**Product:** large oil diffusion pump for 20 inch vacuum lines

**Who and why**
- Vacuum furnace and coating plants need high vacuum behind a mechanical pump. Many replace worn pumps on pipework that stays.

**Goals**
- Air speed at the inlet: at least 9,000 L/s
- Inlet pressure: 7×10⁻⁸ mbar
- Backing pressure tolerated: 0.6 mbar
- Pumping within one hour of switch-on; cool-down can be hurried before opening
- Inside parts come out for washing without cutting a weld; heaters change from below, in 250 mm of free height

**Fits onto**
- Inlet, 20 inch ASA: outside 698.5 mm, bore 539.75, thickness 28.4, 20 holes of 31.75 on 635. The valve's face is plain.
- Foreline, 4 inch ASA: outside 228.6 mm, thickness 19, 8 holes of 19.05 on 190.5, plain counterface. Centre 635 mm off the pump's axis, face 584 mm below the inlet face, facing up.
- Gauge: KF25
- Water hoses: G 1/4 and G 3/8 with flat washers, and sleeve couplings for 12.7 mm tube
- Hung by the inlet, or carried on a three-point frame

**Limits**
- Height below the inlet face: 1,350 mm
- Dry mass: 250 kg, the site hoist's limit
- Supply: 480 V three-phase, 20 A a line. The site's contactor must drop out if the pump overheats or loses water.
- Water: 6 L/min at 15 to 27 °C, 1.5 bar available across the pump, mains up to 6 bar
- Silicone oil charge: at most 5.5 L, as it is costly

**Business**
- 60 a year
- Cost to make: 8,000 US dollars or less
- Maker: a welding and machine shop. Its tube bender takes 6 m lengths; its plate rolls form one radius per piece.

**Design reasoning**

I measure heights from the inlet face towards the boiler, so larger numbers lie lower on the working pump. Angles run from the foreline.

**What the numbers ask for**

The body must stand one bar from outside, carry its own weight and stay clean inside. At 480 V, 20 A allows 16.6 kW. I take 12 kW, which draws 12,000 / (1.732 × 480) = 14.4 A. If all of it reaches 6 L/min of water, the rise is 12 / (0.1 × 4.18) = 29 K, so the water leaves at 56 °C at worst.

For speed, the 540 mm body leaves 1,990 cm² round the 196 mm rim of the highest obstruction. Air can cross that at 11.6 L/s per cm², or 23,000 L/s. The top jet must therefore catch 39% of what arrives to give 9,000 L/s. That is plausible, but only a test proves it.

**How many jets fit**

Gas has to be pushed from 7×10⁻⁸ to 0.6 mbar. I use four ring jets and a final ejector that blows straight into the foreline. The gap between the body wall and the widest rim at each level shrinks from 172 to 100, 57 and 23 mm, so each jet works against a higher pressure over a smaller area. Three rings would need larger steps of compression. A fifth, at the 190 mm pitch of the lower stages, would take the pump to about 1,409 mm, over the height limit.

The second to fourth nozzles have 2.5 mm throats, and the top one about 3 mm. Their hoods are spun from 2 mm aluminium 5052, because 60 sets a year pay for mandrels but not for drawing dies. Clinched spacers set the lower three gaps and a turned boss the top one, so nobody adjusts a nozzle.

The top jet decides the final pressure, so it gets its own vapour. A bell over the middle of the pool, where the oil has already lost its light fractions, feeds a 101.6 mm chimney. A nickel-plated copper cold cap surrounds the top nozzle at about 20 mm and catches vapour that strays upward. Its 12.7 × 1.5 mm water tube runs unbroken through two wall glands, so no water joint lies in the vacuum.

**Body: steel, and how thick**

Stainless steel would resist rust, but the cost aim points to mild steel, left bare and degreased inside under its oil film. The wall is 5 mm. By the usual formula a perfect cylinder of this size buckles near 21 bar, which leaves room for ports, seams and weld distortion. An 8 mm wall would add 47 kg and bring the pump to about 274 kg.

A water jacket would cool evenly, but 3 mm of jacket over 800 mm weighs about 34 kg against 7 kg for a copper coil. That makes 254 kg, plus long seams to keep tight. I solder on a coil of 12.7 × 0.8 mm tube, with turns at 63.5 mm, closing to 38.1 mm towards the boiler. It needs nearly 28 m and the bender takes 6, so most lengths are three whole turns, 5.3 m each. Their five splices line up at the back, over inner ferrules that let the tube lie flat.

The shell is rolled in two courses. The boiler course is only 359 mm long, so a welder can reach the boiler plate from both ends. The inlet flange is faced after welding, which would otherwise leave it dished. Both flanges get their grooves and bolt holes then too.

**The foreline**

Its place is given. A cone leaves the body at 160 mm and meets 139.7 × 5.6 mm pipe, whose 128.5 mm bore suits the flange. The rolls form one radius per piece, so the cone is spun. The elbow is a bought fitting. The second coil, of 9.53 mm tube, cools cone and pipe but skips the doubly curved elbow. A removable stainless baffle in the pipe returns oil mist.

**Boiler and oil**

Heaters in the oil would need vacuum feedthroughs and a drained pump for each change. I clamp six 2 kW elements under a flat 25 mm steel plate. Dimpled crush plates yield as the nuts are tightened and press each element along its length. The plate weighs 43 kg and takes 43 × 0.5 × 250 = 5.4 MJ to heat, about 7.5 minutes of full power. Oil, clamps, stack and heat losses come on top, so only a timed start can show the hour. A water tube brazed to the plate hurries cooling once the heat is off.

An oil charge of 4.7 L lies about 21 mm deep when cold. Vapour at an estimated 300 Pa holds the oil outside the jet base 300 / (900 × 9.81) = 34 mm higher than inside. The return notches are 8 mm high and stay covered. The hot oil outside comes to an estimated 51 mm, and the foreline's lip is at 54. That is tight, and overfilling would spill oil into the foreline. The hot level must therefore be measured at full power before release, and the charge cut or the cone's lip raised if oil gets over.

**Holding the stack**

A 10 mm rod screws into the boiler plate, and a spring at its top presses the stack down with 8 × 16 = 128 N. The stack weighs about 10 kg, or 98 N, so it stays seated even when the pump is stored inverted. Three pins stand 11 mm out of the plate. The spring is solid after 7.5 mm, so a knock cannot free the stack from them.

**Wiring and cut-outs**

The terminal box sits beside the cooled body, away from the boiler, and conduit carries the leads down. Two normally closed switches in series hold the site's contactor: 85 °C on the coil, well above the 56 °C outlet, and 199 °C on a brass strap from the boiler plate.

**Order of work**

The boiler course is welded first, then the shell. The brazed and pressure-tested coil slides on before elbow, ports and inlet flange. Sockets and brackets follow, the coils are soldered and the flanges machined. After leak test and paint come heaters, insulation, box and leads, and the cover. The stack goes in through the inlet, then the cold cap, its legs passed aslant through the empty glands. Baffle, plugs and seals are last.

**Check against the brief**

- Speed, inlet pressure and backing pressure: to be tested.
- Start within an hour, and hurried cooling: to be tested.
- Washing: met. The stack reaches at most 257 mm from its axis, at the ejector's corners, and the inlet's bore leaves 269.9. The tightest place on the way is the foreline cone's inner end, which the stack passes with 4 mm to spare.
- Heater change: met. An element reaches 52 mm below the skirt as it comes clear, which leaves nearly 200 mm for hands and tools.
- Flanges, gauge and hose connections: met as drawn, with 20 holes on 635 mm, 8 on 190.5, the foreline 635 off the axis and 584 down, KF25, G 1/4, G 3/8 and 12.7 mm tube.
- Mounting: hanging met, as 2.3 kN puts less than 1 MPa on the shell's section, of steel that yields at 235; feet to be tested. If one foot took all 2.3 kN at its tip, the gusset's root would see 16 MPa, but the 5 mm shell behind it has still to be worked out before release. The pads sit 41 mm above the skirt's edge, so they need a frame and cannot rest on a flat floor.
- Height: met, 1,219 mm of 1,350.
- Dry mass: met, 227 kg of 250.
- Current: met, 14.4 A of 20.
- Water: to be tested. I estimate about 1.1 bar at 6 L/min. At 6 bar the body coil's wall sees only 0.6 × 11.1 / 1.6 = 4 MPa, but the joints need their pressure test.
- Oil: met, 4.7 L of 5.5, though the hot level is still open.
- Cut-out: switches fitted, response to be tested, but overheating is not met yet. The strap runs cooler than the plate, which may be near 365 °C when its switch opens. That is 365 - 277 = 88 K above the plate's working temperature, so before release the 199 °C boiler switch, which the model still has, must give way to one that opens lower, chosen from plate and strap temperatures measured together at full power; set too low, it would stop a healthy pump.
- Cost: not costed; parts and hours must be priced against the 8,000 dollars. Mild steel, the soldered coil, stock pipe and spun hoods serve it.

Two more risks stay open. Bare steel inside will rust if the pump is left open and dry, so the buyer must be asked how it will be stored and whether the inside needs plating. Five splices are five places to leak water, though all are outside the vacuum; each coil must pass its pressure test before it is soldered on.

design.py (build123d, millimetres) builds the pieces and their assembly, and ends with product, the parts list, where each made piece names the folder of its shop programs. Its other words: bodies: what moves as one, the first standing still; joins: how the copies of a body hold; springs: their two ends; order: each copy with the way it comes from, and how far; yearly: how many are made in a year; spec: the ratings, loads, sizes and flows of such a product; harnesses: wires and cables with their ends, holds and runs, cut to length. Part 1 of 2:

FILE: design.py
"""20 inch oil diffusion pump: four ring jets and an ejector, 12 kW."""
from itertools import pairwise
from math import ceil, copysign, cos, degrees, radians, sin, sqrt, tan, tau

from build123d import *


# Places round the axis, in degrees from the foreline
POSE = 26
BOX_A, CHANNEL_A, CAP_A, WATER_A, LABEL_A, PROBE_A = -45, -90, -81, -54, 180, 138  # water ports lie midway between the flange's bolts
FOOT_AS, QUICK_AS = (-134, -14, 106), (142, 122)
GAUGE_A, EARTH_A, PIN_AS, SEAM_A = 72, BOX_A + 14, (90, 180, 270), 45

# Flanges: outside, bore, thickness, bolt circle, holes, hole, groove inside, width, depth, register, its depth
INLET = dict(od=698.5, bore=539.75, t=28.4, circle=635, n=20, hole=31.75, groove=549.3, wide=12.2, deep=6.35, seat=551, sunk=8)  # ASA 20 inch
OUTLET = dict(od=228.6, bore=128.5, t=19, circle=190.5, n=8, hole=19.05, groove=134.9, wide=9.5, deep=2.3, seat=141, sunk=6)  # ASA 4 inch
INLET_CORD = 8.4
STAND = INLET_CORD - INLET["deep"]

# Body
HEIGHT, R_OUT, WALL, GIRTH_Z = 1219, 275, 5, 860  # wall and girth seam
R_IN, SHELL_Z = R_OUT - WALL, INLET["t"] - INLET["sunk"]
SHEET, PLATE, STRAP_T = 1.5, 12, 3
SLIP, FIT_UP = 0.2, 0.4  # play across welded seats: machined; rolled or spun, which the welder dresses to fit
FLOOR_Z, FLOOR_T, RIM_T, HEARTH_R = 1120, 25, 15, 252  # boiler plate
HEARTH_Z = FLOOR_Z + FLOOR_T
FOOT_Z, FOOT_R, FOOT_W = 1166, 395, 100
GUSSET = [(0, 0), (108, 0), (108, -28), (8, -94), (0, -94)]

# Foreline, of DN 125 pipe
FORE_R, FORE_FACE_Z, FORE_Z, ELBOW_R, PIPE_D, PIPE_WALL = 635, 584, 990, 190, 139.7, 5.6
PIPE_Z = FORE_FACE_Z + OUTLET["t"] - OUTLET["sunk"]
PIPE_L = FORE_Z - ELBOW_R - PIPE_Z
CONE_D, CONE_T, CONE_L, CONE_LAND = 160, 4, 187, 20
CONE_X, CONE_SLOPE = FORE_R - ELBOW_R, (CONE_D - PIPE_D) / 2 / (CONE_L - CONE_LAND)
BAR_W, BAFFLE_Z, BAFFLE_PITCH, BAFFLE_ROD_D, BAFFLE_ROD_L = 20, 630, 30, 8, 160
BAR_Z = BAFFLE_Z + 4 * BAFFLE_PITCH + SHEET  # the baffle screws down tight on its last ring
RING_D, RING_BORE, DISK_D = 125, 84, 96

# Water
TUBE_D, TUBE_WALL, CAP_WALL, SMALL_D, SMALL_WALL, TUBE_BEND, SOLDER = 12.7, 0.8, 1.5, 9.53, 1, 26, 0.1
TUBE_SEAT, SMALL_SEAT, LIFT, SMALL_LIFT = 12.8, 9.65, TUBE_D / 2 + SOLDER, SMALL_D / 2 + SOLDER
COIL_A, COIL_Z = -68, 92.5
WIDE, CLOSE = 63.5, 38.1
# The left-handed coil as (degrees, pitch), in lengths under 6 m that are spliced at the back
COIL = [[(560, WIDE)], [(1080, WIDE)], [(1080, WIDE)], [(208, WIDE), (872, CLOSE)], [(1080, CLOSE)], [(568, CLOSE), (90, 5), (96, 107.9)]]
SPLICE_A, FERRULE_BORE, LINK_L, LINK_X, LINK_GAP = 0.43, 9.3, 38, 218, 4
FERRULE = [(TUBE_D / 2, 1), (5.45, 1), (5.45, 7), (5.15, 8)]  # from its middle: collar, spigot, lead-in
REDUCER_CUPS, REDUCER_WALL = (9.7, 7.9), 0.8  # ASME B16.22, from the body's coil to the foreline's
CONE_COIL_X, CONE_PITCH, CONE_HALVES, PIPE_COIL_Z, PIPE_PITCH, PIPE_TURNS, DRAIN_A = 287, 23, 11, 765, 27, 4, 135
SOCKET_L, SOCKET_CROSS, SOCKET_DEEP, SOCKET_SIDE, TUBE_STOP = 44, 9.5, 38, 9, 6.5
SOCKET = [(12, 0), (12, 25), (11, 26), (10, 26), (10, SOCKET_L - 0.3), (9.7, SOCKET_L)]
QUICK_R, QUICK_BEND, QUICK_X, QUICK_LAP = 245, 20, 264, 5
QUICK_Z, QUICK_AF, QUICK_L, QUICK_NOSE = HEARTH_Z + SMALL_D / 2, 25.4, 60, 16
PROBE_Z, PROBE_X, PROBE_WALL = 1179, 332, 2
WELL_R, WELL = 244, (6, 12)  # the thermocouple's well in the boiler plate

# Threads: major diameter, pitch, length; the conduit's NPT taper is left out
NPT_1, M20, M26 = (33.4, 2.209, 22), (20, 1.5, 17), (26, 1.5, 12)
G_1_4, G_3_8, SOCKET_BORE, QUICK_BORE = (13.16, 1.337, 13), (16.66, 1.337, 13), 11.8, 15.25

# Ports
PORT_D, PORT_L, PORT_X, PORT_S, PORT_Z = 30, 34, 263, 46, 68
PORT_BORE, PORT_WEB, PORT_STOP, GLAND_D, GLAND_W, GLAND_LEAD, GLAND_RING = 19.5, 4, 18.5, 21, 7, (1, 3), (12.07, 5.33)
GUIDE_D, GUIDE_T, GUIDE_BORE, FOLLOWER_BORE, SPANNER_R, SPANNER_HOLE = 20.9, 3, 12.9, 14, 9.5, (3, 4)
CAP_TILT, CAP_PIVOT, CAP_DRAW = 14, 12, 59  # the cold cap's way out: tilted about a point so deep in the ports, then drawn inward
FOLLOWER_Z = PORT_WEB + GUIDE_T + GLAND_W
FOLLOWER_L, FOLLOWER_NOSE = PORT_L - FOLLOWER_Z, PORT_STOP - FOLLOWER_Z
CAP_REACH, CAP_CHAMFER = PORT_X + PORT_L + 22, 0.5  # the cold cap's tube ends in the open air, for the user's 1/2 inch rubber-sleeve couplings
GAUGE_Z, GAUGE_D, GAUGE_L, GAUGE_BORE, KF_RECESS = 80, 28, 70, 24, (26.2, 2.5)
GAUGE = [(GAUGE_D / 2, 0), (GAUGE_D / 2, GAUGE_L - 3 - 6 * tan(radians(15))), (20, GAUGE_L - 3), (20, GAUGE_L)]  # KF25 flange
OIL_PORTS = [(60, 1108), (74, 1065), (88, 1099)]  # drain, fill and sight glass: angle, height
BOSS_D, BOSS_L, BOSS_NECK, BOSS_NECK_L = 34, 80, 22, 48  # the long thin neck keeps the seal near 160 C
BOSS = [(BOSS_NECK / 2, 0), (BOSS_NECK / 2, BOSS_NECK_L), (BOSS_D / 2, BOSS_NECK_L + 6), (BOSS_D / 2, BOSS_L)]
PLUG_RING, BOSS_GROOVE = (24, 2.5), (30.6, 1.9)  # the groove's inner wall backs the ring against the vacuum
PLUG_AF, PLUG_HEAD, PLUG_L, PLUG_RELIEF = 32, 12, 14, (18, 3)

# Jet stack
SPUN_T, SPUN_R, SKIRT_A, SKIRT_H, THROAT, LIP_W, SPACER_IN, SPACER_L, SPACERS = 2, 6, 30, 38, 2.5, 26, 16, 8, 8
JETS = [(148, 360), (191, 565), (225, 755)]  # the wall under the second, third and fourth nozzle: inside radius, height of its lip
BASE_R, BASE_Z = JETS[-1]
BASE_FOOT_R, FLARE_HS = 252, (56, 25)
PIN_R, PIN_D, PIN_L, PIN_DEEP = BASE_FOOT_R + SPUN_T / 2, 6, 20, 9  # the pins stand out further than the stack's spring can give
NOTCH_AS, NOTCH_W, NOTCH_H = range(0, 360, 40), 24, 8  # the oil returns through these
PIN_SLOT_W, PIN_SLOT_H, PIN_SLOT_R, PIN_LEAD = PIN_D + 1, PIN_L - PIN_DEEP + 1, 1.5, 6  # flared, so that the stack finds its pins unseen
SPLASH_Z, SPLASH_HOLE, SPLASH_ROWS = 1050, 44, [(100, 8), (170, 14)]
EJECTOR_D, EJECTOR_L, EJECTOR_X = 76, 48, 206
EJECTOR_BORE = [(26, 0), (26, 8), (35, EJECTOR_L)]
ROD_D, ROD_IN, ROD_THREAD, COUPLING_L, POST_L, POST_M5 = 10, 11, 25, 35, 30, 11
COUPLING, POST = (17, COUPLING_L, ROD_D, 1.5, 16), (19, POST_L, 12, 1.75, 16)  # across flats, length, thread, pitch, depth
SPRING_WIRE, SPRING_R, SPRING_TURNS, SPRING_L = 2.5, 7.5, 9, 30
CAP_Z = PORT_Z + TUBE_D / 2 + SPUN_T
TOP_Z = CAP_Z + COUPLING_L + SPRING_L + SPUN_T
ROD_L = round(FLOOR_Z - CAP_Z - COUPLING_L + 2 * ROD_IN)  # it screws as far into the coupling as into the boiler plate
CHIMNEY_D, CHIMNEY_WALL, TOP_GAP, ORIFICE_SEAT, ORIFICE_L, ORIFICES = 101.6, 2, 10, 16, 26, (31, 6, 20)
BELL_Z, BELL_BORE, BELL_R, BELL_GAP, CHIMNEY_IN = SPLASH_Z + 2 * SPUN_T, CHIMNEY_D + 2, 95, 4, 10
BELL = [(BELL_BORE / 2, 0), (68, 0), (BELL_R, FLOOR_Z - BELL_Z - BELL_GAP)]
CHIMNEY_L = round(BELL_Z + CHIMNEY_IN - TOP_Z - ORIFICE_SEAT)
ORIFICE = [(12, 0), (12, TOP_GAP), (CHIMNEY_D / 2, TOP_GAP), (CHIMNEY_D / 2, ORIFICE_SEAT), (48.6, ORIFICE_SEAT), (48.6, ORIFICE_L - 1), (47.6, ORIFICE_L)]
TOP_CAP = [(5.25, 0), (48.5, 0), (48.5 + SKIRT_H * tan(radians(SKIRT_A)), SKIRT_H)]
COLD_CAP = [(3.3, 0), (58, 0), (96, 114)]

# Heaters
SECTORS = [BOX_A + 30 + 60 * k for k in range(6)]
HEATER_W, HEATER_T, HEATER_X, HEATER_PITCH, HEATER_YS = 10, 8, 218, 28, [-20, 82, -90, 74, -58, 42, 0]
TERMINALS, TERMINAL_H, TERMINAL_HOLE, LUG_T = [(HEATER_X, HEATER_YS[0]), (HEATER_X - 5 * HEATER_PITCH, 0)], 46, 14, 0.8
STUDS, STUD_D, STUD_L, STUD_HOLE = [(204, 55), (204, -55), (120, 0)], 12, 50, 14.5
SECTOR_R, SECTOR_X, SECTOR_GAP = 236, 50, 3
CRUSH_T, DIMPLE, DIMPLES = 0.5, (76, 3, 1.2), [(189, 38), (189, 0), (189, -38), (106, 20), (106, -20)]
CLAMP_Z = HEARTH_Z + HEATER_T + DIMPLE[2] + CRUSH_T
WASHER_D, WASHER_T, NUT_T, BLANKET_T, SHIELD_T, SHIELD_R = 24, 2.5, 10.8, 12.7, 1, 246
SHIELD_Z = CLAMP_Z + PLATE + WASHER_T + NUT_T
COVER_Z = SHIELD_Z + SHIELD_T + POST_L

# Switch channel
CHANNEL_W, CHANNEL_R, CHANNEL_Z, CHANNEL_H, CHANNEL_LIP, CHANNEL_STEP, CABLE_HOLE = 80, 318, 877, 268, 9, (290, 25), (290, 57, 22)
STRAP_W, STRAP_S, STRAP_R, STRAP_TOP, STRAP_SCREW_R = 25, -12, 300, 1154, 259
SLOT_W, SLOT_Z, SLOT_TOP = 32, 1144, 1174
STRAP_SPACER, SPACER_H = (14, 4), STRAP_TOP - STRAP_T - FLOOR_Z - RIM_T  # leads the boiler's heat into its strap
STRAP_FOOT = 841.7  # on the coil's last turn but one
BRIDGE_Z, BRIDGE_H, BRIDGE_SCREWS, SWITCH_ZS, SWITCH_SCREWS = 995, 50, 40, (1088, 923), 65
GUARD_W, GUARD_S = 67, 4  # the terminal's cover swings out past the channel's left lip
SWITCH, CONTROL, CONTROL_EARS, CONTROL_PITCH, PILLAR_L = (18, 76, 12), (22, 26, 18), (12, 48, 5), 8, 16
GUARD_SWING, BRIDGE_R = 25, STRAP_R - PILLAR_L - CONTROL_EARS[2] - SHEET
LABEL_W, LABEL_H, LABEL_R, LABEL_Z, LABEL_T = 124, 52, 292, 176, 0.5

# Junction box and conduit
BOX_W, BOX_DEEP, BOX_R, BOX_Z, BOX_LIP = 203, 152, 294, 725.5, 20
BOX_END, BOX_RELIEF = BOX_W / 2 - SHEET - 0.3, 4
KNOCKOUT_IN, KNOCKOUT_H, KNOCKOUTS = 29, 0.6, [(-63, 27.5), (-21, 35), (21, 27.5), (63, 35)]  # single rings
BRACKET_W, BRACKET_H, BRACKET_Z, BRACKET_T = 200, 198, 716, 3
BOX_BOLTS = [(x, y) for x in (-86, 86) for y in (-72, 60)]
LID_SCREWS = [(x, y) for y in (-90, 90) for x in (-76, 76)]
BLOCK, BLOCK_Y, BOX_STUDS = (128, 44, 36), -35, [(-72, -35), (72, -35), (60, 55)]  # the last is the earth stud
CONDUIT_D, CONDUIT_BORE, CONDUIT_HOLE, CONDUIT_R, CONDUIT_Z = 33.7, 27.3, 34.5, 389, 1197
HUB_D, HUB_X, HUB_Z, HUB_IN, LB_W, LB_BACK, LB_SCREWS = 42, -39, -137, 15, 44, 26, (13, -112)
LOCKNUT_T, BUSH_IN, TOOTHED_T = 4, 8, 0.6
BUSH_X = sqrt(R_IN**2 - (HUB_D / 2) ** 2)
NIPPLE_L = ceil(CONDUIT_R + HUB_X + HUB_IN - BUSH_X + BUSH_IN - 1)
CONDUIT_L = ceil(CONDUIT_Z + HUB_Z + HUB_IN - BOX_Z - BOX_W / 2 + SHEET + BUSH_IN - 1)

UP, DOWN = (Align.CENTER, Align.CENTER, Align.MIN), (Align.CENTER, Align.CENTER, Align.MAX)
FLIP, CUT = Rot(180, 0, 0), Mode.SUBTRACT


def at(angle=0, r=0, s=0, z=0):
    """An upright place: r outward at that angle, s sideways."""
    return Rot(0, 0, POSE + angle) * Pos(r, s, z + STAND)


def out(angle, r, s=0, z=0):
    """The same place with its z pointing outward and its y up."""
    return at(angle, r, s, z) * Plane.YZ.location


def radial(angle, r=0, s=0, z=0):
    """A plane that faces outward, within a piece."""
    return Plane(Rot(0, 0, angle) * Pos(r, s, z) * Plane.YZ.location)


def polar(r, angle, z=0):
    return Vector(r, 0, z).rotate(Axis.Z, angle)


def in_sectors(points, sectors=SECTORS):
    return [Vector(*p).rotate(Axis.Z, a) for a in sectors for p in points]


# ---------------------------------------------------------------- features that many pieces share
def turned(outside, inside=None):
    """Revolves rows of (radius, height), both listed upward."""
    inside = inside or [(0, outside[0][1]), (0, outside[-1][1])]
    with BuildPart() as p:
        with BuildSketch(Plane.XZ):
            Polygon(*outside, *inside[::-1], align=None)
        revolve(axis=Axis.Z)
    return p.part


def disk(d, t, bore=0, holes=()):
    """A disk, ring or tube; holes: (diameter, places)."""
    with BuildPart() as p:
        with BuildSketch():
            Circle(d / 2)
            if bore:
                Circle(bore / 2, mode=CUT)
            for hole, places in holes:
                with Locations(*places):
                    Circle(hole / 2, mode=CUT)
        extrude(amount=t)
    return p.part


def hexagon(af, t, bore=0):
    with BuildPart() as p:
        with BuildSketch():
            RegularPolygon(af / 2, 6, major_radius=False)
            if bore:
                Circle(bore / 2, mode=CUT)
        extrude(amount=t)
    return p.part


def drilled(d, depth):
    """What a twist drill takes out, downward from z = 0."""
    return turned([(0, -depth - 0.3 * d), (d / 2, -depth), (d / 2, 0)], [(0, 0)])


def section(points, t, r):
    """Bent or spun sheet: it lies to the right of the line through the points."""
    near = [Vector(p) for p in points]
    sides = [(b - a).normalized().cross(Vector(0, 0, 1)) for a, b in pairwise(near)]
    far = [p + (a + b) * t / (1 + a.dot(b)) for p, a, b in zip(near, sides[:1] + sides, sides + sides[-1:])]
    with BuildSketch() as s:
        Polygon(*far, *near[::-1], align=None)
        for p, q, (a, b) in zip(near[1:], far[1:], pairwise(sides)):
            fillet(s.vertices().sort_by_distance(p)[0], r)
            fillet(s.vertices().sort_by_distance(q)[0], r + copysign(t, a.cross(b).Z))
    return s.sketch


def spun(mandrel):
    with BuildPart() as p:
        with BuildSketch(Plane.XZ):
            add(section(mandrel, SPUN_T, SPUN_R))
        revolve(axis=Axis.Z)
    return p.part


class Run:
    """A tube's centre line, as feeds, turns and bends."""

    def __init__(self, start, aim, toward):
        self.at, self.heading = start, (aim - start).normalized()
        self.toward = self.across(toward - start)
        self.start, self.moves, self.edges = Plane(self.at, self.toward, self.heading), [], []

    def across(self, way):
        return (way - self.heading * way.dot(self.heading)).normalized()

    def feed(self, length):
        self.moves.append(("FEED", length))
        self.edges.append(Edge.make_line(self.at, end := self.at + self.heading * length))
        self.at = end

    def turn(self, point):
        toward = self.across(point - self.at)
        self.moves.append(("TURN", self.toward.get_signed_angle(toward, self.heading)))
        self.toward = toward

    def ahead(self, angle, r, pitch=0):
        """Place, heading and the way to the axis, so many degrees into a bend."""
        normal = self.heading.cross(self.toward)
        heading, toward = (v.rotate(Axis((0, 0, 0), normal), angle) for v in (self.heading, self.toward))
        return self.at + (self.toward - toward) * r + normal * pitch * angle / 360, heading, toward

    def bend(self, angle, r):
        self.moves.append(("BEND", angle, r))
        self.edges.append(Edge.make_tangent_arc(self.at, self.heading, self.ahead(angle, r)[0]))
        self.at, self.heading, self.toward = self.ahead(angle, r)

    def station(self, angle, r, pitch):
        place, heading, toward = self.ahead(angle, r, pitch)
        return place, (heading * tau * r + heading.cross(toward) * pitch).normalized()

    def wind(self, centre, *helices, ends=False):
        """Helices of (degrees, radius, pitch), drawn as pairs of tangent arcs."""
        self.turn(centre)
        stations = [(self.at, self.heading) if self.edges else self.station(0, *helices[0][1:])]
        for angle, r, pitch in helices:
            self.moves.append(("BEND", angle, r, pitch))
            blend, n = degrees(TUBE_D / r), ceil(angle / 100)
            stations += [self.station(blend + (angle - 2 * blend) * k / n, r, pitch) for k in range(n + 1)]
            self.at, self.heading, self.toward = self.ahead(angle, r, pitch)
        stations.append(self.station(0, r, pitch) if ends else (self.at, self.heading))
        for (a, u), (b, v) in pairwise(stations):
            chord, along = (b - a).length, (b - a).dot(u + v)
            middle = (a + b + (u - v) * chord**2 / (along + sqrt(along**2 + 2 * (1 - u.dot(v)) * chord**2))) / 2
            self.edges += [first := Edge.make_tangent_arc(a, u, middle), Edge.make_tangent_arc(middle, first % 1, b)]

    def lead(self, *points, r=TUBE_BEND):
        """Round each corner to the last point."""
        for corner, after in pairwise(points):
            angle = self.heading.get_angle(after - corner)
            self.feed((corner - self.at).length - r * tan(radians(angle / 2)))
            self.turn(after)
            self.bend(angle, r)
        self.feed((points[-1] - self.at).length)

    def tube(self, d=TUBE_D, wall=TUBE_WALL):
        with BuildPart() as p:
            with BuildSketch(Plane(self.start.origin, self.start.x_dir, self.edges[0] % 0)):
                Circle(d / 2)
                Circle(d / 2 - wall, mode=CUT)
            sweep(path=Wire(self.edges))
        return p.part


def socket_on(centre, r, angle, z, coil_r, coil_a, coil_z):
    """A water socket on a wall of radius r: its place, the tube's end in it, and the corner on the coil's tangent."""
    apart = radians(angle - coil_a)
    corner = centre + polar(coil_r, coil_a, coil_z) + polar((r + SOCKET_CROSS - coil_r * cos(apart)) / sin(apart), coil_a + 90)
    cross = centre + polar(r + SOCKET_CROSS, angle, z)
    side = (corner - cross).normalized()
    return Plane(centre + polar(r, angle, z), side, polar(1, angle)).location, cross + side * TUBE_STOP, corner


COIL_R, PIPE_COIL_R, PIPE_COIL_END = R_OUT + LIFT, PIPE_D / 2 + SMALL_LIFT, PIPE_COIL_Z - PIPE_TURNS * PIPE_PITCH
WATER_IN = socket_on(Vector(), R_OUT, WATER_A, COIL_Z, COIL_R, COIL_A, COIL_Z)
WATER_OUT = socket_on(Vector(FORE_R, 0), PIPE_D / 2, DRAIN_A, PIPE_COIL_END - 12, PIPE_COIL_R, 90, PIPE_COIL_END)


def on_cone(x):
    return PIPE_COIL_R + (CONE_X - x) * CONE_SLOPE


def coil_run(k):
    """Length k of the body coil: the first leaves the inlet socket, the last points along the foreline."""
    before, last = sum(COIL[:k], []), k == len(COIL) - 1
    angle, z = COIL_A - sum(a for a, _ in before), COIL_Z + sum(a * pitch / 360 for a, pitch in before)
    (_, end, corner), first, centre = WATER_IN, polar(COIL_R, angle, z), Vector(0, 0, z)
    run = Run(first, first + polar(1, angle - 90), centre) if k else Run(end, corner, first)
    if not k:
        run.lead(corner, first)
    cuts = [0] * (len(COIL[k]) - 1) + [0 if last else SPLICE_A]  # room for the ferrule's collar
    run.wind(centre, *[(a - cut, COIL_R, -pitch) for (a, pitch), cut in zip(COIL[k], cuts)], ends=not last)
    if last:
        corner = run.at + run.heading * LINK_L
        run.lead(corner, Vector(LINK_X, corner.Y, corner.Z))
    return run


def foreline_run():
    _, end, corner = WATER_OUT
    before, first = coil_run(len(COIL) - 1), Vector(CONE_COIL_X, 0, FORE_Z - on_cone(CONE_COIL_X))
    start = Vector(LINK_X + LINK_GAP, before.at.Y, first.Z)
    run = Run(start, start + before.heading, first)
    run.lead(Vector(first.X, start.Y, first.Z), first)
    run.wind(Vector(CONE_COIL_X, 0, FORE_Z), *[(180, on_cone(CONE_COIL_X + CONE_PITCH * (k + 0.5) / 2), -CONE_PITCH) for k in range(CONE_HALVES)])
    past_elbow = [(-75, FORE_Z + 30), (50, FORE_Z - 140), (50, PIPE_COIL_Z), (0, PIPE_COIL_Z)]
    run.lead(run.at + (0, 38, 0), *[Vector(FORE_R + x, PIPE_COIL_R, z) for x, z in past_elbow])
    run.wind(Vector(FORE_R, 0, PIPE_COIL_Z), (PIPE_TURNS * 360, PIPE_COIL_R, -PIPE_PITCH))
    run.lead(corner, end)
    return run


def cap_run():
    run = Run(Vector(CAP_REACH, PORT_S), Vector(0, PORT_S), Vector())
    run.feed(CAP_REACH)
    run.bend(180, PORT_S)
    run.feed(CAP_REACH)
    return run


def probe_run():
    corner, well = Vector(WELL_R, 0, PROBE_Z - HEARTH_Z), Vector(WELL_R, 0)
    run = Run(Vector(PROBE_X, 0, corner.Z), corner, well)
    run.lead(corner, well, r=QUICK_BEND)
    return run


def quick_run():
    (a, b), lead = QUICK_AS, 8
    corner, end = QUICK_R / cos(radians(lead)), QUICK_X + QUICK_LAP
    run = Run(polar(end, a), Vector(), polar(QUICK_R, a + lead))
    run.lead(polar(corner, a), polar(QUICK_R, a + lead), r=QUICK_BEND)
    run.turn(Vector())
    run.bend((b - a) % 360 - 2 * lead, QUICK_R)
    run.lead(polar(corner, b), polar(end, b), r=QUICK_BEND)
    return run


# ---------------------------------------------------------------- body
SHELL_HOLES = [(CAP_A, s, PORT_Z - SHELL_Z, PORT_D + SLIP) for s in (-PORT_S, PORT_S)] + [(GAUGE_A, 0, GAUGE_Z - SHELL_Z, GAUGE_D + SLIP)]
BOILER_HOLES = [(a, 0, z - GIRTH_Z, d) for a, z, d in [
    (0, FORE_Z, CONE_D + FIT_UP), (BOX_A, CONDUIT_Z, CONDUIT_HOLE), (PROBE_A, PROBE_Z, SMALL_SEAT),
    *[(a, QUICK_Z, QUICK_NOSE + SLIP) for a in QUICK_AS], *[(a, z, BOSS_NECK + SLIP) for a, z in OIL_PORTS]]]


def course(height, holes):
    with BuildPart() as p:
        add(disk(2 * R_OUT, height, 2 * R_IN), rotation=(0, 0, SEAM_A))
        for angle, s, z, d in holes:
            with Locations(radial(angle, R_OUT, s, z)):
                Cylinder(d / 2, 60, mode=CUT)
    return p.part


def make_shell():
    return course(GIRTH_Z - SHELL_Z, SHELL_HOLES)


def make_boiler_shell():
    with BuildPart() as p:
        add(course(HEIGHT - GIRTH_Z, BOILER_HOLES))
        with BuildSketch(radial(CHANNEL_A, R_OUT, STRAP_S, SLOT_Z - GIRTH_Z)) as slot:
            Rectangle(SLOT_W, SLOT_TOP - SLOT_Z, align=(Align.CENTER, Align.MIN))
            fillet(slot.vertices().group_by(Axis.Y)[-1], SLOT_W / 2 - 1)
            fillet(slot.vertices().group_by(Axis.Y)[0], WALL)
        extrude(amount=-3 * WALL, mode=CUT)
    return p.part


def flange(od, bore, t, circle, n, hole, groove, wide, deep, seat, sunk):
    with BuildPart() as p:
        add(turned([(od / 2 - 1, 0), (od / 2, 1), (od / 2, t - 1), (od / 2 - 1, t)], [(bore / 2, 0), (bore / 2, t - sunk), (seat / 2, t - sunk), (seat / 2, t)]))
        add(disk(groove + 2 * wide, deep, groove), mode=CUT)
        with PolarLocations(circle / 2, n, 180 / n):
            Hole(hole / 2)
    return p.part


def make_inlet_flange():
    return flange(**INLET)


def make_foreline_flange():
    return flange(**OUTLET)


BOILER_PLATE = [(R_IN - FIT_UP / 2, 0), (R_IN - FIT_UP / 2, RIM_T), (HEARTH_R, RIM_T), (HEARTH_R, FLOOR_T)]  # thinner at the weld


def make_boiler_plate():
    with BuildPart() as p:
        add(turned(BOILER_PLATE))
        for place, core, d, depth in ((FLIP, 8.5, ROD_D, ROD_IN + 3), (Pos(STRAP_S, -STRAP_SCREW_R, RIM_T), 4.2, 5, 8)):
            with Locations(place):
                add(drilled(core, depth + 3), mode=CUT)
                Cylinder(d / 2, depth, align=DOWN, mode=CUT)
        with Locations(*[Pos(polar(PIN_R, a)) * FLIP for a in PIN_AS]):
            add(drilled(PIN_D, PIN_DEEP + 1), mode=CUT)
        with Locations(polar(WELL_R, PROBE_A, FLOOR_T)):
            add(drilled(*WELL), mode=CUT)
    return p.part


def make_foot():
    with BuildPart() as p:
        with BuildSketch() as s:
            Rectangle(FOOT_R, FOOT_W, align=(Align.MIN, Align.CENTER))
            Circle(R_OUT, mode=CUT)
            fillet(s.vertices().group_by(Axis.X)[-1], 2)
        extrude(amount=PLATE)
    return p.part


def make_gusset():
    with BuildPart() as p:
        with BuildSketch():
            Polygon(*GUSSET[::-1], align=None)
        extrude(amount=PLATE)
    return p.part


CONE = [(PIPE_D / 2, 0), (CONE_D / 2, CONE_L - CONE_LAND), (CONE_D / 2, CONE_L)]


def make_foreline_cone():
    return turned(CONE, [(r - CONE_T, z) for r, z in CONE])


def make_elbow():
    with BuildPart() as p:
        with BuildSketch(Plane.YZ), Locations((0, ELBOW_R)):
            Circle(PIPE_D / 2)
            Circle(PIPE_D / 2 - PIPE_WALL, mode=CUT)
        revolve(axis=Axis.Y, revolution_arc=90)
        chamfer([f.outer_wire().edge() for f in p.faces().filter_by(GeomType.PLANE)], 2)
    return p.part


def make_foreline_pipe():
    return disk(PIPE_D, PIPE_L, PIPE_D - 2 * PIPE_WALL)


def make_baffle_bar():
    with BuildPart() as p:
        with BuildSketch():
            Circle(PIPE_D / 2 - PIPE_WALL - FIT_UP / 2)
            Rectangle(PIPE_D, BAR_W, mode=Mode.INTERSECT)
        extrude(amount=PLATE)
        Hole(BAFFLE_ROD_D / 2)
    return p.part


def make_baffle_rod():
    return disk(BAFFLE_ROD_D, BAFFLE_ROD_L)


def make_baffle_disk():
    return disk(DISK_D, SHEET, BAFFLE_ROD_D + SLIP)


def make_baffle_ring():
    with BuildPart() as p:
        with BuildSketch():
            Circle(RING_D / 2)
            Circle(RING_BORE / 2, mode=CUT)
            Circle(10)
            with PolarLocations(RING_BORE / 4 + 2, 3):
                Rectangle(RING_BORE / 2, 5)
            Circle((BAFFLE_ROD_D + SLIP) / 2, mode=CUT)
        extrude(amount=SHEET)
    return p.part


def bracket(width, height, r, t, foot):
    """A channel with its face on z = 0, whose legs stand on the shell between the coil's turns."""
    deep = r - sqrt(R_OUT**2 - (foot / 2) ** 2)
    with BuildPart() as p:
        with BuildSketch(Plane.YZ):
            add(section([(height / 2 - t, -deep), (height / 2 - t, -t), (t - height / 2, -t), (t - height / 2, -deep)], t, t))
        extrude(amount=width / 2, both=True)
        with BuildSketch(Plane.XZ):
            Polygon((width / 2, 0), (-width / 2, 0), (-width / 2, R_OUT - r), (-foot / 2, -deep), (foot / 2, -deep), (width / 2, R_OUT - r), align=None)
            with Locations((0, -r)):
                Circle(R_OUT, mode=CUT)
        extrude(amount=height, both=True, mode=Mode.INTERSECT)
    return p.part


def make_label_bracket():
    return bracket(LABEL_W, LABEL_H, LABEL_R, SHEET, LABEL_W - 20)


def make_rating_plate():
    with BuildPart() as p:
        with BuildSketch():
            RectangleRounded(LABEL_W - 8, LABEL_H - 10, 2)
        extrude(amount=LABEL_T)
    return p.part


def make_box_bracket():
    with BuildPart() as p:
        add(bracket(BRACKET_W, BRACKET_H, BOX_R, BRACKET_T, BRACKET_W - 70))
        with Locations((0, BOX_Z - BRACKET_Z)), Locations(*BOX_BOLTS):
            Hole(3.5)
    return p.part


# ---------------------------------------------------------------- water and ports
def make_first_coil():
    return coil_run(0).tube()


def make_wide_coil():
    return coil_run(1).tube()


def make_middle_coil():
    return coil_run(3).tube()


def make_close_coil():
    return coil_run(4).tube()


def make_last_coil():
    return coil_run(5).tube()


def make_coil_ferrule():
    """It lies inside a splice, so that the coil stays flat on the shell; both tubes stop on its collar."""
    end = FERRULE[-1][1]
    return turned([(r, -z) for r, z in FERRULE[::-1]] + FERRULE, [(FERRULE_BORE / 2, -end), (FERRULE_BORE / 2, end)])


def make_coil_reducer():
    large, small = REDUCER_CUPS
    bore = [(TUBE_SEAT / 2, -large), (TUBE_SEAT / 2, 0), (SMALL_SEAT / 2, LINK_GAP), (SMALL_SEAT / 2, LINK_GAP + small)]
    return turned([(r + REDUCER_WALL, z) for r, z in bore], bore)


def make_foreline_coil():
    return foreline_run().tube(SMALL_D, SMALL_WALL)


def make_cap_tube():
    with BuildPart() as p:
        add(cap_run().tube(wall=CAP_WALL))
        chamfer([f.outer_wire().edge() for f in p.faces().filter_by(GeomType.PLANE)], CAP_CHAMFER)
    return p.part


def make_quick_cool_tube():
    return quick_run().tube(SMALL_D, SMALL_WALL)


def water_socket(seat):
    with BuildPart() as p:
        add(turned(SOCKET))
        with Locations((0, 0, SOCKET_L)):
            add(drilled(SOCKET_BORE, SOCKET_DEEP), mode=CUT)
            Cylinder(G_1_4[0] / 2, G_1_4[2], align=DOWN, mode=CUT)  # G 1/4
        with Locations(radial(0, SOCKET[0][0], 0, SOCKET_CROSS)):
            add(drilled(seat, SOCKET_SIDE), mode=CUT)
    return p.part


def make_inlet_socket():
    return water_socket(TUBE_SEAT)


def make_outlet_socket():
    return water_socket(SMALL_SEAT)


def make_quick_cool_socket():
    with BuildPart() as p:
        Cylinder(QUICK_NOSE / 2, QUICK_L, align=UP)
        with Locations((0, 0, R_OUT - QUICK_X)):
            add(hexagon(QUICK_AF, QUICK_L - R_OUT + QUICK_X))
        Hole(SMALL_SEAT / 2)
        with Locations((0, 0, QUICK_L)):
            add(drilled(QUICK_BORE, G_3_8[2] + 5), mode=CUT)
            Cylinder(G_3_8[0] / 2, G_3_8[2], align=DOWN, mode=CUT)  # G 3/8
    return p.part


def make_probe_tube():
    """It guides the user's sheathed thermocouple through skirt and blanket into the boiler plate's well"""
    return probe_run().tube(SMALL_D, PROBE_WALL)


GLAND = [(PORT_BORE / 2, 0), (PORT_BORE / 2, PORT_WEB), (GLAND_D / 2, PORT_WEB), (GLAND_D / 2, PORT_STOP - GLAND_LEAD[1]), (GLAND_D / 2 + GLAND_LEAD[0], PORT_STOP),
         *[((M26[0] - M26[1]) / 2, z) for z in (PORT_STOP, PORT_L)]]
FOLLOWER = [(GUIDE_D / 2, 0), (GUIDE_D / 2, FOLLOWER_NOSE), (12, FOLLOWER_NOSE), (12, 10), (M26[0] / 2, 11), (M26[0] / 2, FOLLOWER_L)]


def make_cap_port():
    """A gland between air and vacuum. Empty, it is wide enough for the cold cap's tube to be tilted and drawn out."""
    with BuildPart() as p:
        add(turned([(PORT_D / 2, 0), (PORT_D / 2, PORT_L)], GLAND))
        with Locations((0, 0, PORT_L)):
            Hole(M26[0] / 2, M26[2])
    return p.part


def make_guide_ring():
    """It backs the O-ring against the vacuum, and with the follower's nose centres the tube.
    Both lands are short, so that the tube can lean by the 0.8 degrees that the hot rod lifts the cold cap."""
    return disk(GUIDE_D, GUIDE_T, GUIDE_BORE)


def make_follower():
    """A pin spanner screws it down on the port's shoulder"""
    with BuildPart() as p:
        add(turned(FOLLOWER))
        with Locations((0, 0, FOLLOWER_L)):
            CounterBoreHole(GUIDE_BORE / 2, FOLLOWER_BORE / 2, FOLLOWER_L - GUIDE_T)
            with PolarLocations(SPANNER_R, 2):
                add(drilled(*SPANNER_HOLE), mode=CUT)
    return p.part


def make_gauge_port():
    with BuildPart() as p:
        add(turned(GAUGE))
        with Locations((0, 0, GAUGE_L)):
            CounterBoreHole(GAUGE_BORE / 2, KF_RECESS[0] / 2, KF_RECESS[1])
    return p.part


def make_oil_boss():
    with BuildPart() as p:
        add(turned(BOSS))
        with Locations((0, 0, BOSS_L)):
            CounterBoreHole((M20[0] - M20[1]) / 2, M20[0] / 2, M20[2])
            add(FLIP * disk(*BOSS_GROOVE, PLUG_RING[0]), mode=CUT)
    return p.part


def make_oil_plug():
    r, (neck, relief) = M20[0] / 2, PLUG_RELIEF
    with BuildPart() as p:
        add(hexagon(PLUG_AF, PLUG_HEAD))
        add(turned([(r - 1.2, -PLUG_L), (r, 1.2 - PLUG_L), (r, -relief), (neck / 2, -relief), (neck / 2, 0)]))
    return p.part


def make_sight_glass():
    with BuildPart() as p:
        add(make_oil_plug())
        with Locations((0, 0, PLUG_HEAD), Pos(0, 0, -PLUG_L) * FLIP):
            Hole(7, 8)
    return p.part


# ---------------------------------------------------------------- jet stack
def mandrel(k):
    """The inside of the stage that roofs nozzle k + 2, from its clamped face: lip, wall, cone, shoulder, skirt. And where that face lies."""
    (r, z), lean = JETS[k], radians(SKIRT_A)
    shoulder, inner = z - SPACER_L, r - LIP_W
    knee = r - SPUN_R + (SPUN_R + SPUN_T + THROAT - (SPACER_L + SPUN_R) * sin(lean)) / cos(lean)
    roof = [(inner, shoulder), (knee, shoulder), (knee + SKIRT_H * tan(lean), shoulder + SKIRT_H)]
    wall = JETS[k - 1][0] if k else CHIMNEY_D / 2 + 9
    eaves = shoulder - (inner - wall) / tan(radians(40))
    top = JETS[k - 1][1] if k else eaves
    neck = [(wall - LIP_W, top), (wall, top), (wall, eaves)] if k else [((CHIMNEY_D + FIT_UP) / 2, top), (wall, top)]
    return [(x, y - top) for x, y in neck + roof], top


BASE_H = FLOOR_Z - BASE_Z
BASE = [(BASE_R - LIP_W, 0), (BASE_R, 0), (BASE_R, BASE_H - FLARE_HS[0]), (BASE_FOOT_R, BASE_H - FLARE_HS[1]), (BASE_FOOT_R, BASE_H)]
PIN_FLANK = [(PIN_SLOT_W / 2, BASE_H - PIN_SLOT_H), (PIN_SLOT_W / 2, BASE_H - PIN_LEAD), (PIN_SLOT_W / 2 + 2 * PIN_LEAD, BASE_H + PIN_LEAD)]
PIN_SLOT = PIN_FLANK + [(-s, z) for s, z in PIN_FLANK[::-1]]
SPACER_D, JET_HOLE = 7.1, 6


def spacers(k, z=0):
    return [polar(JETS[k][0] - SPACER_IN, 360 * (n + 0.5) / SPACERS, z) for n in range(SPACERS)]


def stage(k):
    with BuildPart() as p:
        add(spun(mandrel(k)[0]))
        with Locations(*spacers(k)):
            Hole(JET_HOLE / 2)
        if k:
            with Locations(*spacers(k - 1)):
                Hole(SPACER_D / 2)
    return p.part


def make_second_stage():
    return stage(0)


def make_third_stage():
    return stage(1)


def make_fourth_stage():
    return stage(2)


def make_jet_base():
    with BuildPart() as p:
        add(spun(BASE))
        with Locations(*spacers(2)):
            Hole(SPACER_D / 2)
        with Locations(radial(0, BASE_R, 0, FORE_Z - BASE_Z)):
            Cylinder(EJECTOR_D / 2, 10, mode=CUT)
        with Locations(*[radial(a, PIN_R, 0, BASE_H) for a in NOTCH_AS]):
            Box(NOTCH_W, 2 * NOTCH_H, 10, mode=CUT)
        with BuildSketch(*[radial(a, PIN_R) for a in PIN_AS]) as slot:
            Polygon(*PIN_SLOT, align=None)
            fillet(slot.vertices().group_by(Axis.Y)[0], PIN_SLOT_R)
        extrude(amount=5, both=True, mode=CUT)
    return p.part


def make_ejector():
    return turned([((EJECTOR_D - SLIP) / 2, 0), ((EJECTOR_D - SLIP) / 2, EJECTOR_L)], EJECTOR_BORE)


def make_splash_baffle():
    return disk(2 * BASE_R - FIT_UP, SPUN_T, BELL_BORE, [(SPLASH_HOLE, PolarLocations(r, n).locations) for r, n in SPLASH_ROWS])


def make_chimney_bell():
    """It dips into the oil over the heaters' inner ends, and gathers the vapour of 1.1 kW for the top jet. Oil enters under its rim."""
    return spun(BELL)


def make_chimney():
    return disk(CHIMNEY_D, CHIMNEY_L, CHIMNEY_D - 2 * CHIMNEY_WALL)


def make_orifice_plug():
    r, n, d = ORIFICES
    with BuildPart() as p:
        add(turned(ORIFICE))
        Hole(TOP_CAP[0][0])
        with PolarLocations(r, n):
            Hole(d / 2)
    return p.part


def make_top_cap():
    return spun(TOP_CAP)


def make_cold_cap():
    return spun(COLD_CAP)


def make_jet_rod():
    return disk(ROD_D, ROD_L)


def pillar(af, length, d, pitch, depth):
    """The large thread at z = 0, M5 at the other end."""
    with BuildPart() as p:
        add(hexagon(af, length, 4.2))
        with Locations(FLIP):
            add(drilled(round(d - pitch, 1), depth + 3), mode=CUT)
            Hole(d / 2, depth)
        with Locations((0, 0, length)):
            Hole(2.5, POST_M5)
    return p.part


def make_coupling():
    """Screwed to the height at which the cold cap meets its ports; the cap's screw then keeps it from turning."""
    return pillar(*COUPLING)


def make_cover_post():
    return pillar(*POST)


# ---------------------------------------------------------------- heaters
SECTOR_HOLES = [(STUD_HOLE, STUDS), (TERMINAL_HOLE, [*TERMINALS, (HEATER_X, -HEATER_YS[0])])]  # either way up
SECTOR_Y = SECTOR_X * tan(radians(30)) - SECTOR_GAP
SECTOR = [(SECTOR_X, SECTOR_Y), (SECTOR_X, -SECTOR_Y), *[tuple(polar(SECTOR_R, a))[:2] for a in (-29, -10, 10, 29)]]


def make_heater():
    passes = [(HEATER_X - HEATER_PITCH * k, y) for k in range(6) for y in HEATER_YS[k:k + 2]]
    with BuildPart() as p:
        with BuildSketch():
            with BuildLine():
                FilletPolyline(*passes, radius=HEATER_PITCH / 2 - 0.5)
                offset(amount=HEATER_W / 2)
            make_face()
        extrude(amount=HEATER_T, dir=(0, 0, 1))
        with Locations(*TERMINALS):
            Cylinder(HEATER_W / 2 - 0.5, TERMINAL_H, align=UP)
            Cylinder(2, TERMINAL_H + 6, align=UP)
    return p.part


def make_crush_plate():
    length, width, high = DIMPLE
    with BuildPart() as p:
        with BuildSketch():
            Polygon(*SECTOR, align=None)
            for d, places in SECTOR_HOLES:
                with Locations(*places):
                    Circle(d / 2, mode=CUT)
        extrude(amount=CRUSH_T)
        for z, mode in ((CRUSH_T, Mode.ADD), (0, CUT)):
            with BuildSketch(Plane.XY.offset(z)), Locations(*DIMPLES):
                RectangleRounded(length + 2 * high, width + 2 * high, 1 + high)
            extrude(amount=high, taper=45, mode=mode)
    return p.part


def make_clamping_plate():
    with BuildPart() as p:
        with BuildSketch():
            with BuildLine():
                Polyline(SECTOR[-1], *SECTOR[:3])
                ThreePointArc(SECTOR[2], (SECTOR_R, 0), SECTOR[-1])
            make_face()
            for d, places in SECTOR_HOLES:
                with Locations(*places):
                    Circle(d / 2, mode=CUT)
        extrude(amount=PLATE)
    return p.part


POSTS = in_sectors(STUDS[:1], SECTORS[1::2])


def skirt_disk(t, notch, holes):
    """It closes the skirt to within 2 mm, with a notch at the conduit."""
    with BuildPart() as p:
        add(disk(2 * R_IN - 4, t, holes=holes))
        with Locations(radial(BOX_A, R_IN)):
            Box(notch, 2 * t, 44, mode=CUT)
    return p.part


def make_blanket():
    with BuildPart() as p:
        add(skirt_disk(BLANKET_T, 150, [(WASHER_D + 0.5, in_sectors(STUDS)), (TERMINAL_HOLE, in_sectors(TERMINALS))]))
        with Locations(radial(PROBE_A, WELL_R - SMALL_D / 2 - 1)):
            Box(SMALL_D + 4, 2 * BLANKET_T, R_IN, align=UP, mode=CUT)
    return p.part


def make_heat_shield():
    return disk(2 * SHIELD_R, SHIELD_T, holes=[(STUD_HOLE, in_sectors(STUDS)), (TERMINAL_HOLE + 6, in_sectors(TERMINALS))])


def make_heater_cover():
    return skirt_disk(SHEET, HUB_D + 4, [(6.5, POSTS)])


# ---------------------------------------------------------------- switch channel: x sideways, y up, z outward
def channel_half(side):
    """A side wall with its lip, and one end wall: the upper on the left (-1), the lower on the right (1)."""
    x, end, relief = CHANNEL_W / 2 - SHEET, CHANNEL_H / 2, 2 * SHEET + 1
    back, (step_r, step_h) = sqrt(R_OUT**2 - x**2), CHANNEL_STEP
    with BuildPart() as walls:
        with BuildSketch(Plane.XZ.offset(-end)):
            add(section([(x, back), (x, CHANNEL_R - SHEET), (CHANNEL_W / 2 - CHANNEL_LIP, CHANNEL_R - SHEET)], SHEET, SHEET))
        extrude(amount=CHANNEL_H - relief)
        with BuildSketch(Plane.XY.offset(R_OUT)):
            add(section([(-x, SHEET - end), (x, SHEET - end), (x, 0)], SHEET, SHEET))
        extrude(amount=CHANNEL_R - R_OUT - relief)
    with BuildPart() as p:
        with Locations((0, end)):
            add(walls.part, rotation=(0, 0, 90 - 90 * side))
        Box(2 * CHANNEL_W, 2 * step_h, step_r, align=UP, mode=CUT)
        with Locations((STRAP_S, end)):
            Box(STRAP_W + 2, 2 * CHANNEL_H, STRAP_R + 1, align=UP, mode=CUT)
    return p.part


def make_channel_left():
    return channel_half(-1)


def make_channel_right():
    r, y, d = CABLE_HOLE
    with BuildPart() as p:
        add(channel_half(1))
        with BuildSketch(Plane.YZ), Locations((y, r)):
            Circle(d / 2)
        extrude(amount=CHANNEL_W, mode=CUT)
    return p.part


def make_bridge():
    """It ties the channel's halves at the back, and carries the interlock's terminal clear of the hot shell"""
    with BuildPart() as p:
        Box(CHANNEL_W - 2 * SHEET, BRIDGE_H, SHEET, align=UP)
    return p.part


def make_terminal_cover():
    with BuildPart() as p:
        with Locations((GUARD_S - STRAP_S, 0)):
            Box(GUARD_W, BRIDGE_H, SHEET, align=UP)
        with GridLocations(0, BRIDGE_SCREWS, 1, 2):
            Hole(2.25)
    return p.part


def make_control_terminal():
    """Its screws lie sunk in wells that face the channel's open front."""
    with BuildPart() as p:
        Box(*CONTROL, align=UP)
        Box(*CONTROL_EARS, align=UP)
        with GridLocations(0, BRIDGE_SCREWS, 1, 2):
            Hole(2.3)
        with Locations((0, 0, CONTROL[2])), GridLocations(CONTROL[0] / 2, CONTROL_PITCH, 2, 3):
            Hole(2.5, 6)
    return p.part


def strap(points):
    """About the middle of its switch, with its front on z = 0."""
    with BuildPart() as p:
        with BuildSketch(Plane.YZ):
            add(section(points, STRAP_T, 2 * STRAP_T))
        extrude(amount=STRAP_W / 2, both=True)
        with GridLocations(0, SWITCH_SCREWS, 1, 2):
            Hole(1.7)
    return p.part


def make_boiler_strap():
    top, end = STRAP_TOP - STRAP_T - SWITCH_ZS[0], BRIDGE_Z + BRIDGE_H / 2 + 1 - SWITCH_ZS[0]
    with BuildPart() as p:
        add(strap([(top, STRAP_SCREW_R - 8 - STRAP_R), (top, -STRAP_T), (end, -STRAP_T)]))
        with BuildSketch(Plane.XZ.offset(-top)), Locations((0, STRAP_SCREW_R - STRAP_R)):
            Circle(2.75)
        extrude(amount=-STRAP_T, mode=CUT)
    return p.part


def make_water_strap():
    foot, end = STRAP_FOOT + STRAP_T - SWITCH_ZS[1], BRIDGE_Z - BRIDGE_H / 2 - 1 - SWITCH_ZS[1]
    return strap([(end, -STRAP_T), (foot, -STRAP_T), (foot, R_OUT + 1 - STRAP_R)])


def make_strap_spacer():
    d, wall = STRAP_SPACER
    return disk(d, SPACER_H, d - 2 * wall)


def tapped_block(size, apart, d):
    with BuildPart() as p:
        Box(*size, align=DOWN)
        fillet(p.edges().filter_by(Axis.Z), 2)
        with GridLocations(0, apart, 1, 2):
            Hole(d / 2)
    return p.part


# ---------------------------------------------------------------- junction box and conduit
def box_walls(plane, points, half):
    with BuildPart() as p:
        with BuildSketch(plane):
            add(section(points, SHEET, SHEET))
        extrude(amount=half, both=True)
        with Locations(plane.offset(BOX_W / 2), plane.offset(-BOX_W / 2)):
            Box(2 * BOX_W, 2 * BOX_RELIEF, 2 * BOX_RELIEF, mode=CUT)
    return p.part

def make_junction_box():
    half, deep, lip = BOX_W / 2 - SHEET, BOX_DEEP - SHEET, BOX_W / 2 - BOX_LIP
    with BuildPart() as p:
        add(box_walls(Plane.XZ, [(-half, BOX_DEEP), (-half, SHEET), (half, SHEET), (half, BOX_DEEP)], BOX_W / 2))
        add(box_walls(Plane.YZ, [(-lip, deep), (-half, deep), (-half, SHEET), (half, SHEET), (half, deep), (lip, deep)], BOX_END))
        for d, z, places in ((7, 0, BOX_BOLTS), (5, 0, BOX_STUDS), (6.4, BOX_DEEP, LID_SCREWS)):
            with Locations((0, 0, z)), Locations(*places):
                Cylinder(d / 2, 4 * SHEET, mode=CUT)
        with Locations(radial(90, half, 0, CONDUIT_R - BOX_R)):
            Cylinder(CONDUIT_HOLE / 2, 4 * SHEET, mode=CUT)
        for s, d in KNOCKOUTS:
            for r, mode in ((half, Mode.ADD), (BOX_W / 2, CUT)):
                with Locations(*[radial(a, r, -s, KNOCKOUT_IN) for a in range(0, 360, 90)]):
                    Cylinder(d / 2, KNOCKOUT_H, align=DOWN, mode=mode)
    return p.part


def make_box_cover():
    with BuildPart() as p:
        with BuildSketch():
            RectangleRounded(BOX_W, BOX_W, 2)
            with Locations(*LID_SCREWS):
                Circle(3.25, mode=CUT)
        extrude(amount=SHEET)
    return p.part


def conduit_outline(inset=0):
    with BuildSketch() as s, Locations((0, sum(LB_SCREWS) / 2)):
        RectangleRounded(LB_W - 2 * inset, LB_SCREWS[0] - LB_SCREWS[1] + 16 - 2 * inset, 12 - inset)
    return s.sketch


def make_conduit_body():
    """About the point where its two hubs' axes meet."""
    with BuildPart() as p:
        with BuildSketch(Plane.YZ.offset(LB_BACK)):
            add(conduit_outline())
        extrude(amount=-LB_BACK - LB_W / 2)
        fillet(p.edges().group_by(Axis.X)[0], 10)
        hubs = Plane.YZ.offset(HUB_X), Plane.XY.offset(HUB_Z)
        with Locations(*hubs):
            Cylinder(HUB_D / 2 - 0.5, 35, align=UP)
        with BuildSketch(Plane.YZ.offset(LB_BACK)):
            add(conduit_outline(4))
        extrude(amount=5 - LB_BACK - LB_W / 2, mode=CUT)
        with Locations(*hubs):
            Cylinder(NPT_1[0] / 2, HUB_IN + 2, align=UP, mode=CUT)
            Cylinder(CONDUIT_BORE / 2, 36, align=UP, mode=CUT)
        with Locations(*[radial(0, LB_BACK, 0, z) for z in LB_SCREWS]):
            Cylinder(5, 9, align=DOWN)
            Cylinder(2, 9, align=DOWN, mode=CUT)
    return p.part


def make_conduit_cover():
    with BuildPart() as p:
        with BuildSketch():
            add(conduit_outline())
            with Locations(*[(0, y) for y in LB_SCREWS]):
                Circle(2.25, mode=CUT)
        extrude(amount=SHEET)
    return p.part


def conduit(length):
    r, threaded = NPT_1[0] / 2, NPT_1[2] + 3
    end = [(r - 1.5, 0), (r, 1.5), (r, threaded), (CONDUIT_D / 2, threaded + 1)]
    return turned(end + [(x, length - z) for x, z in end[::-1]], [(CONDUIT_BORE / 2, 0), (CONDUIT_BORE / 2, length)])


def make_nipple():
    return conduit(NIPPLE_L)


def make_conduit():
    return conduit(CONDUIT_L)


def make_locknut():
    with BuildPart() as p:
        add(disk(HUB_D + 1, LOCKNUT_T, NPT_1[0]))
        with PolarLocations(HUB_D / 2 + 4, 6, 30):
            Hole(5)
    return p.part


def make_bushing():
    with BuildPart() as p:
        add(disk(HUB_D, BUSH_IN + 4, CONDUIT_BORE))
        fillet(p.edges().group_by(Axis.Z)[-1], 2)
        Cylinder(NPT_1[0] / 2, BUSH_IN, align=UP, mode=CUT)
    return p.part


def make_terminal_block():
    with BuildPart() as p:
        Box(*BLOCK, align=UP)
        Box(BLOCK[0] + 32, 20, 5, align=UP)
        with Locations(*[(x, 0) for x, _ in BOX_STUDS[:2]]):
            Hole(2.75)
        with Locations((0, 0, BLOCK[2])), GridLocations(BLOCK[0] / 4, 0, 4, 1):
            Box(BLOCK[0] / 4 - 4, BLOCK[1] - 6, 12, mode=CUT)
    return p.part


# ---------------------------------------------------------------- standard parts
def screw(d, length, head, high):
    return turned([(d / 2, -length), (d / 2, 0), (head / 2, 0), (head / 2, high * 0.6), (head * 0.35, high)])


def stack_spring():
    with BuildPart() as p:
        with BuildLine():
            wire = Helix(SPRING_L / SPRING_TURNS, SPRING_L, SPRING_R)
        with BuildSketch(Plane(wire @ 0, z_dir=wire % 0)):
            Circle(SPRING_WIRE / 2)
        sweep(is_frenet=True)
        Box(4 * SPRING_R, 4 * SPRING_R, SPRING_L, align=UP, mode=Mode.INTERSECT)
    return p.part


def o_ring(bore, cord):
    with BuildPart() as p:
        Torus((bore + cord) / 2, cord / 2)
    return p.part


SPLICES = [at() * Plane((a[-1] @ 1 + b[0] @ 0) / 2, z_dir=a[-1] % 1 + b[0] % 0).location for a, b in pairwise(coil_run(k).edges for k in range(len(COIL)))]
BOX = out(BOX_A, BOX_R, 0, BOX_Z)
EARTHS = [BOX * Pos(*BOX_STUDS[2], SHEET), out(EARTH_A, R_IN - 1, 0, CONDUIT_Z) * FLIP]  # in the box and in the skirt
ELBOW_BODY = at(BOX_A, CONDUIT_R, 0, CONDUIT_Z)
OIL = [out(a, R_IN, 0, z) for a, z in OIL_PORTS]
CAP_PORTS = [out(CAP_A, PORT_X, s, PORT_Z) for s in (-PORT_S, PORT_S)]
SWITCHES = [out(CHANNEL_A, STRAP_R, STRAP_S, z) for z in SWITCH_ZS]
BRIDGE, GUARD = [out(CHANNEL_A, r, STRAP_S, BRIDGE_Z) for r in (BRIDGE_R, STRAP_R)]

if __name__ == "__main__":
    foot, gusset, quick, port, follower = make_foot(), make_gusset(), make_quick_cool_socket(), make_cap_port(), make_follower()
    boss, plug, ring, baffle, post = make_oil_boss(), make_oil_plug(), make_baffle_ring(), make_baffle_disk(), make_cover_post()
    guide, toothed = make_guide_ring(), disk(10, TOOTHED_T, 5.3)
    heater, crush, clamp, locknut, bushing = make_heater(), make_crush_plate(), make_clamping_plate(), make_locknut(), make_bushing()
    pan4, pan5, cap5, switch = screw(4, 8, 8, 3.1), screw(5, 10, 9.5, 3.7), screw(5, 10, 8.5, 5), tapped_block(SWITCH, SWITCH_SCREWS, 3)
    wide, ferrule, studs = make_wide_coil(), make_coil_ferrule(), [at() * Pos(p) for p in in_sectors(STUDS)]
    assembly = Compound(children=[
        at() * make_inlet_flange(),  # Inlet flange-1
        Pos(0, 0, INLET_CORD / 2) * o_ring(544, INLET_CORD),  # Inlet O-ring-1
        at(z=SHELL_Z) * make_shell(),  # Shell-1
        at(z=GIRTH_Z) * make_boiler_shell(),  # Boiler shell-1
        at(z=FLOOR_Z) * make_boiler_plate(),  # Boiler plate-1
        *[at(a, z=FOOT_Z) * foot for a in FOOT_AS],  # Foot
        *[at(a, R_OUT, PLATE / 2, FOOT_Z) * Rot(90, 0, 0) * gusset for a in FOOT_AS],  # Gusset
        out(0, CONE_X, 0, FORE_Z) * FLIP * make_foreline_cone(),  # Foreline cone-1
        at(0, CONE_X, 0, FORE_Z - ELBOW_R) * make_elbow(),  # Elbow-1
        at(0, FORE_R, 0, PIPE_Z) * make_foreline_pipe(),  # Foreline pipe-1
        at(0, FORE_R, 0, FORE_FACE_Z) * make_foreline_flange(),  # Foreline flange-1
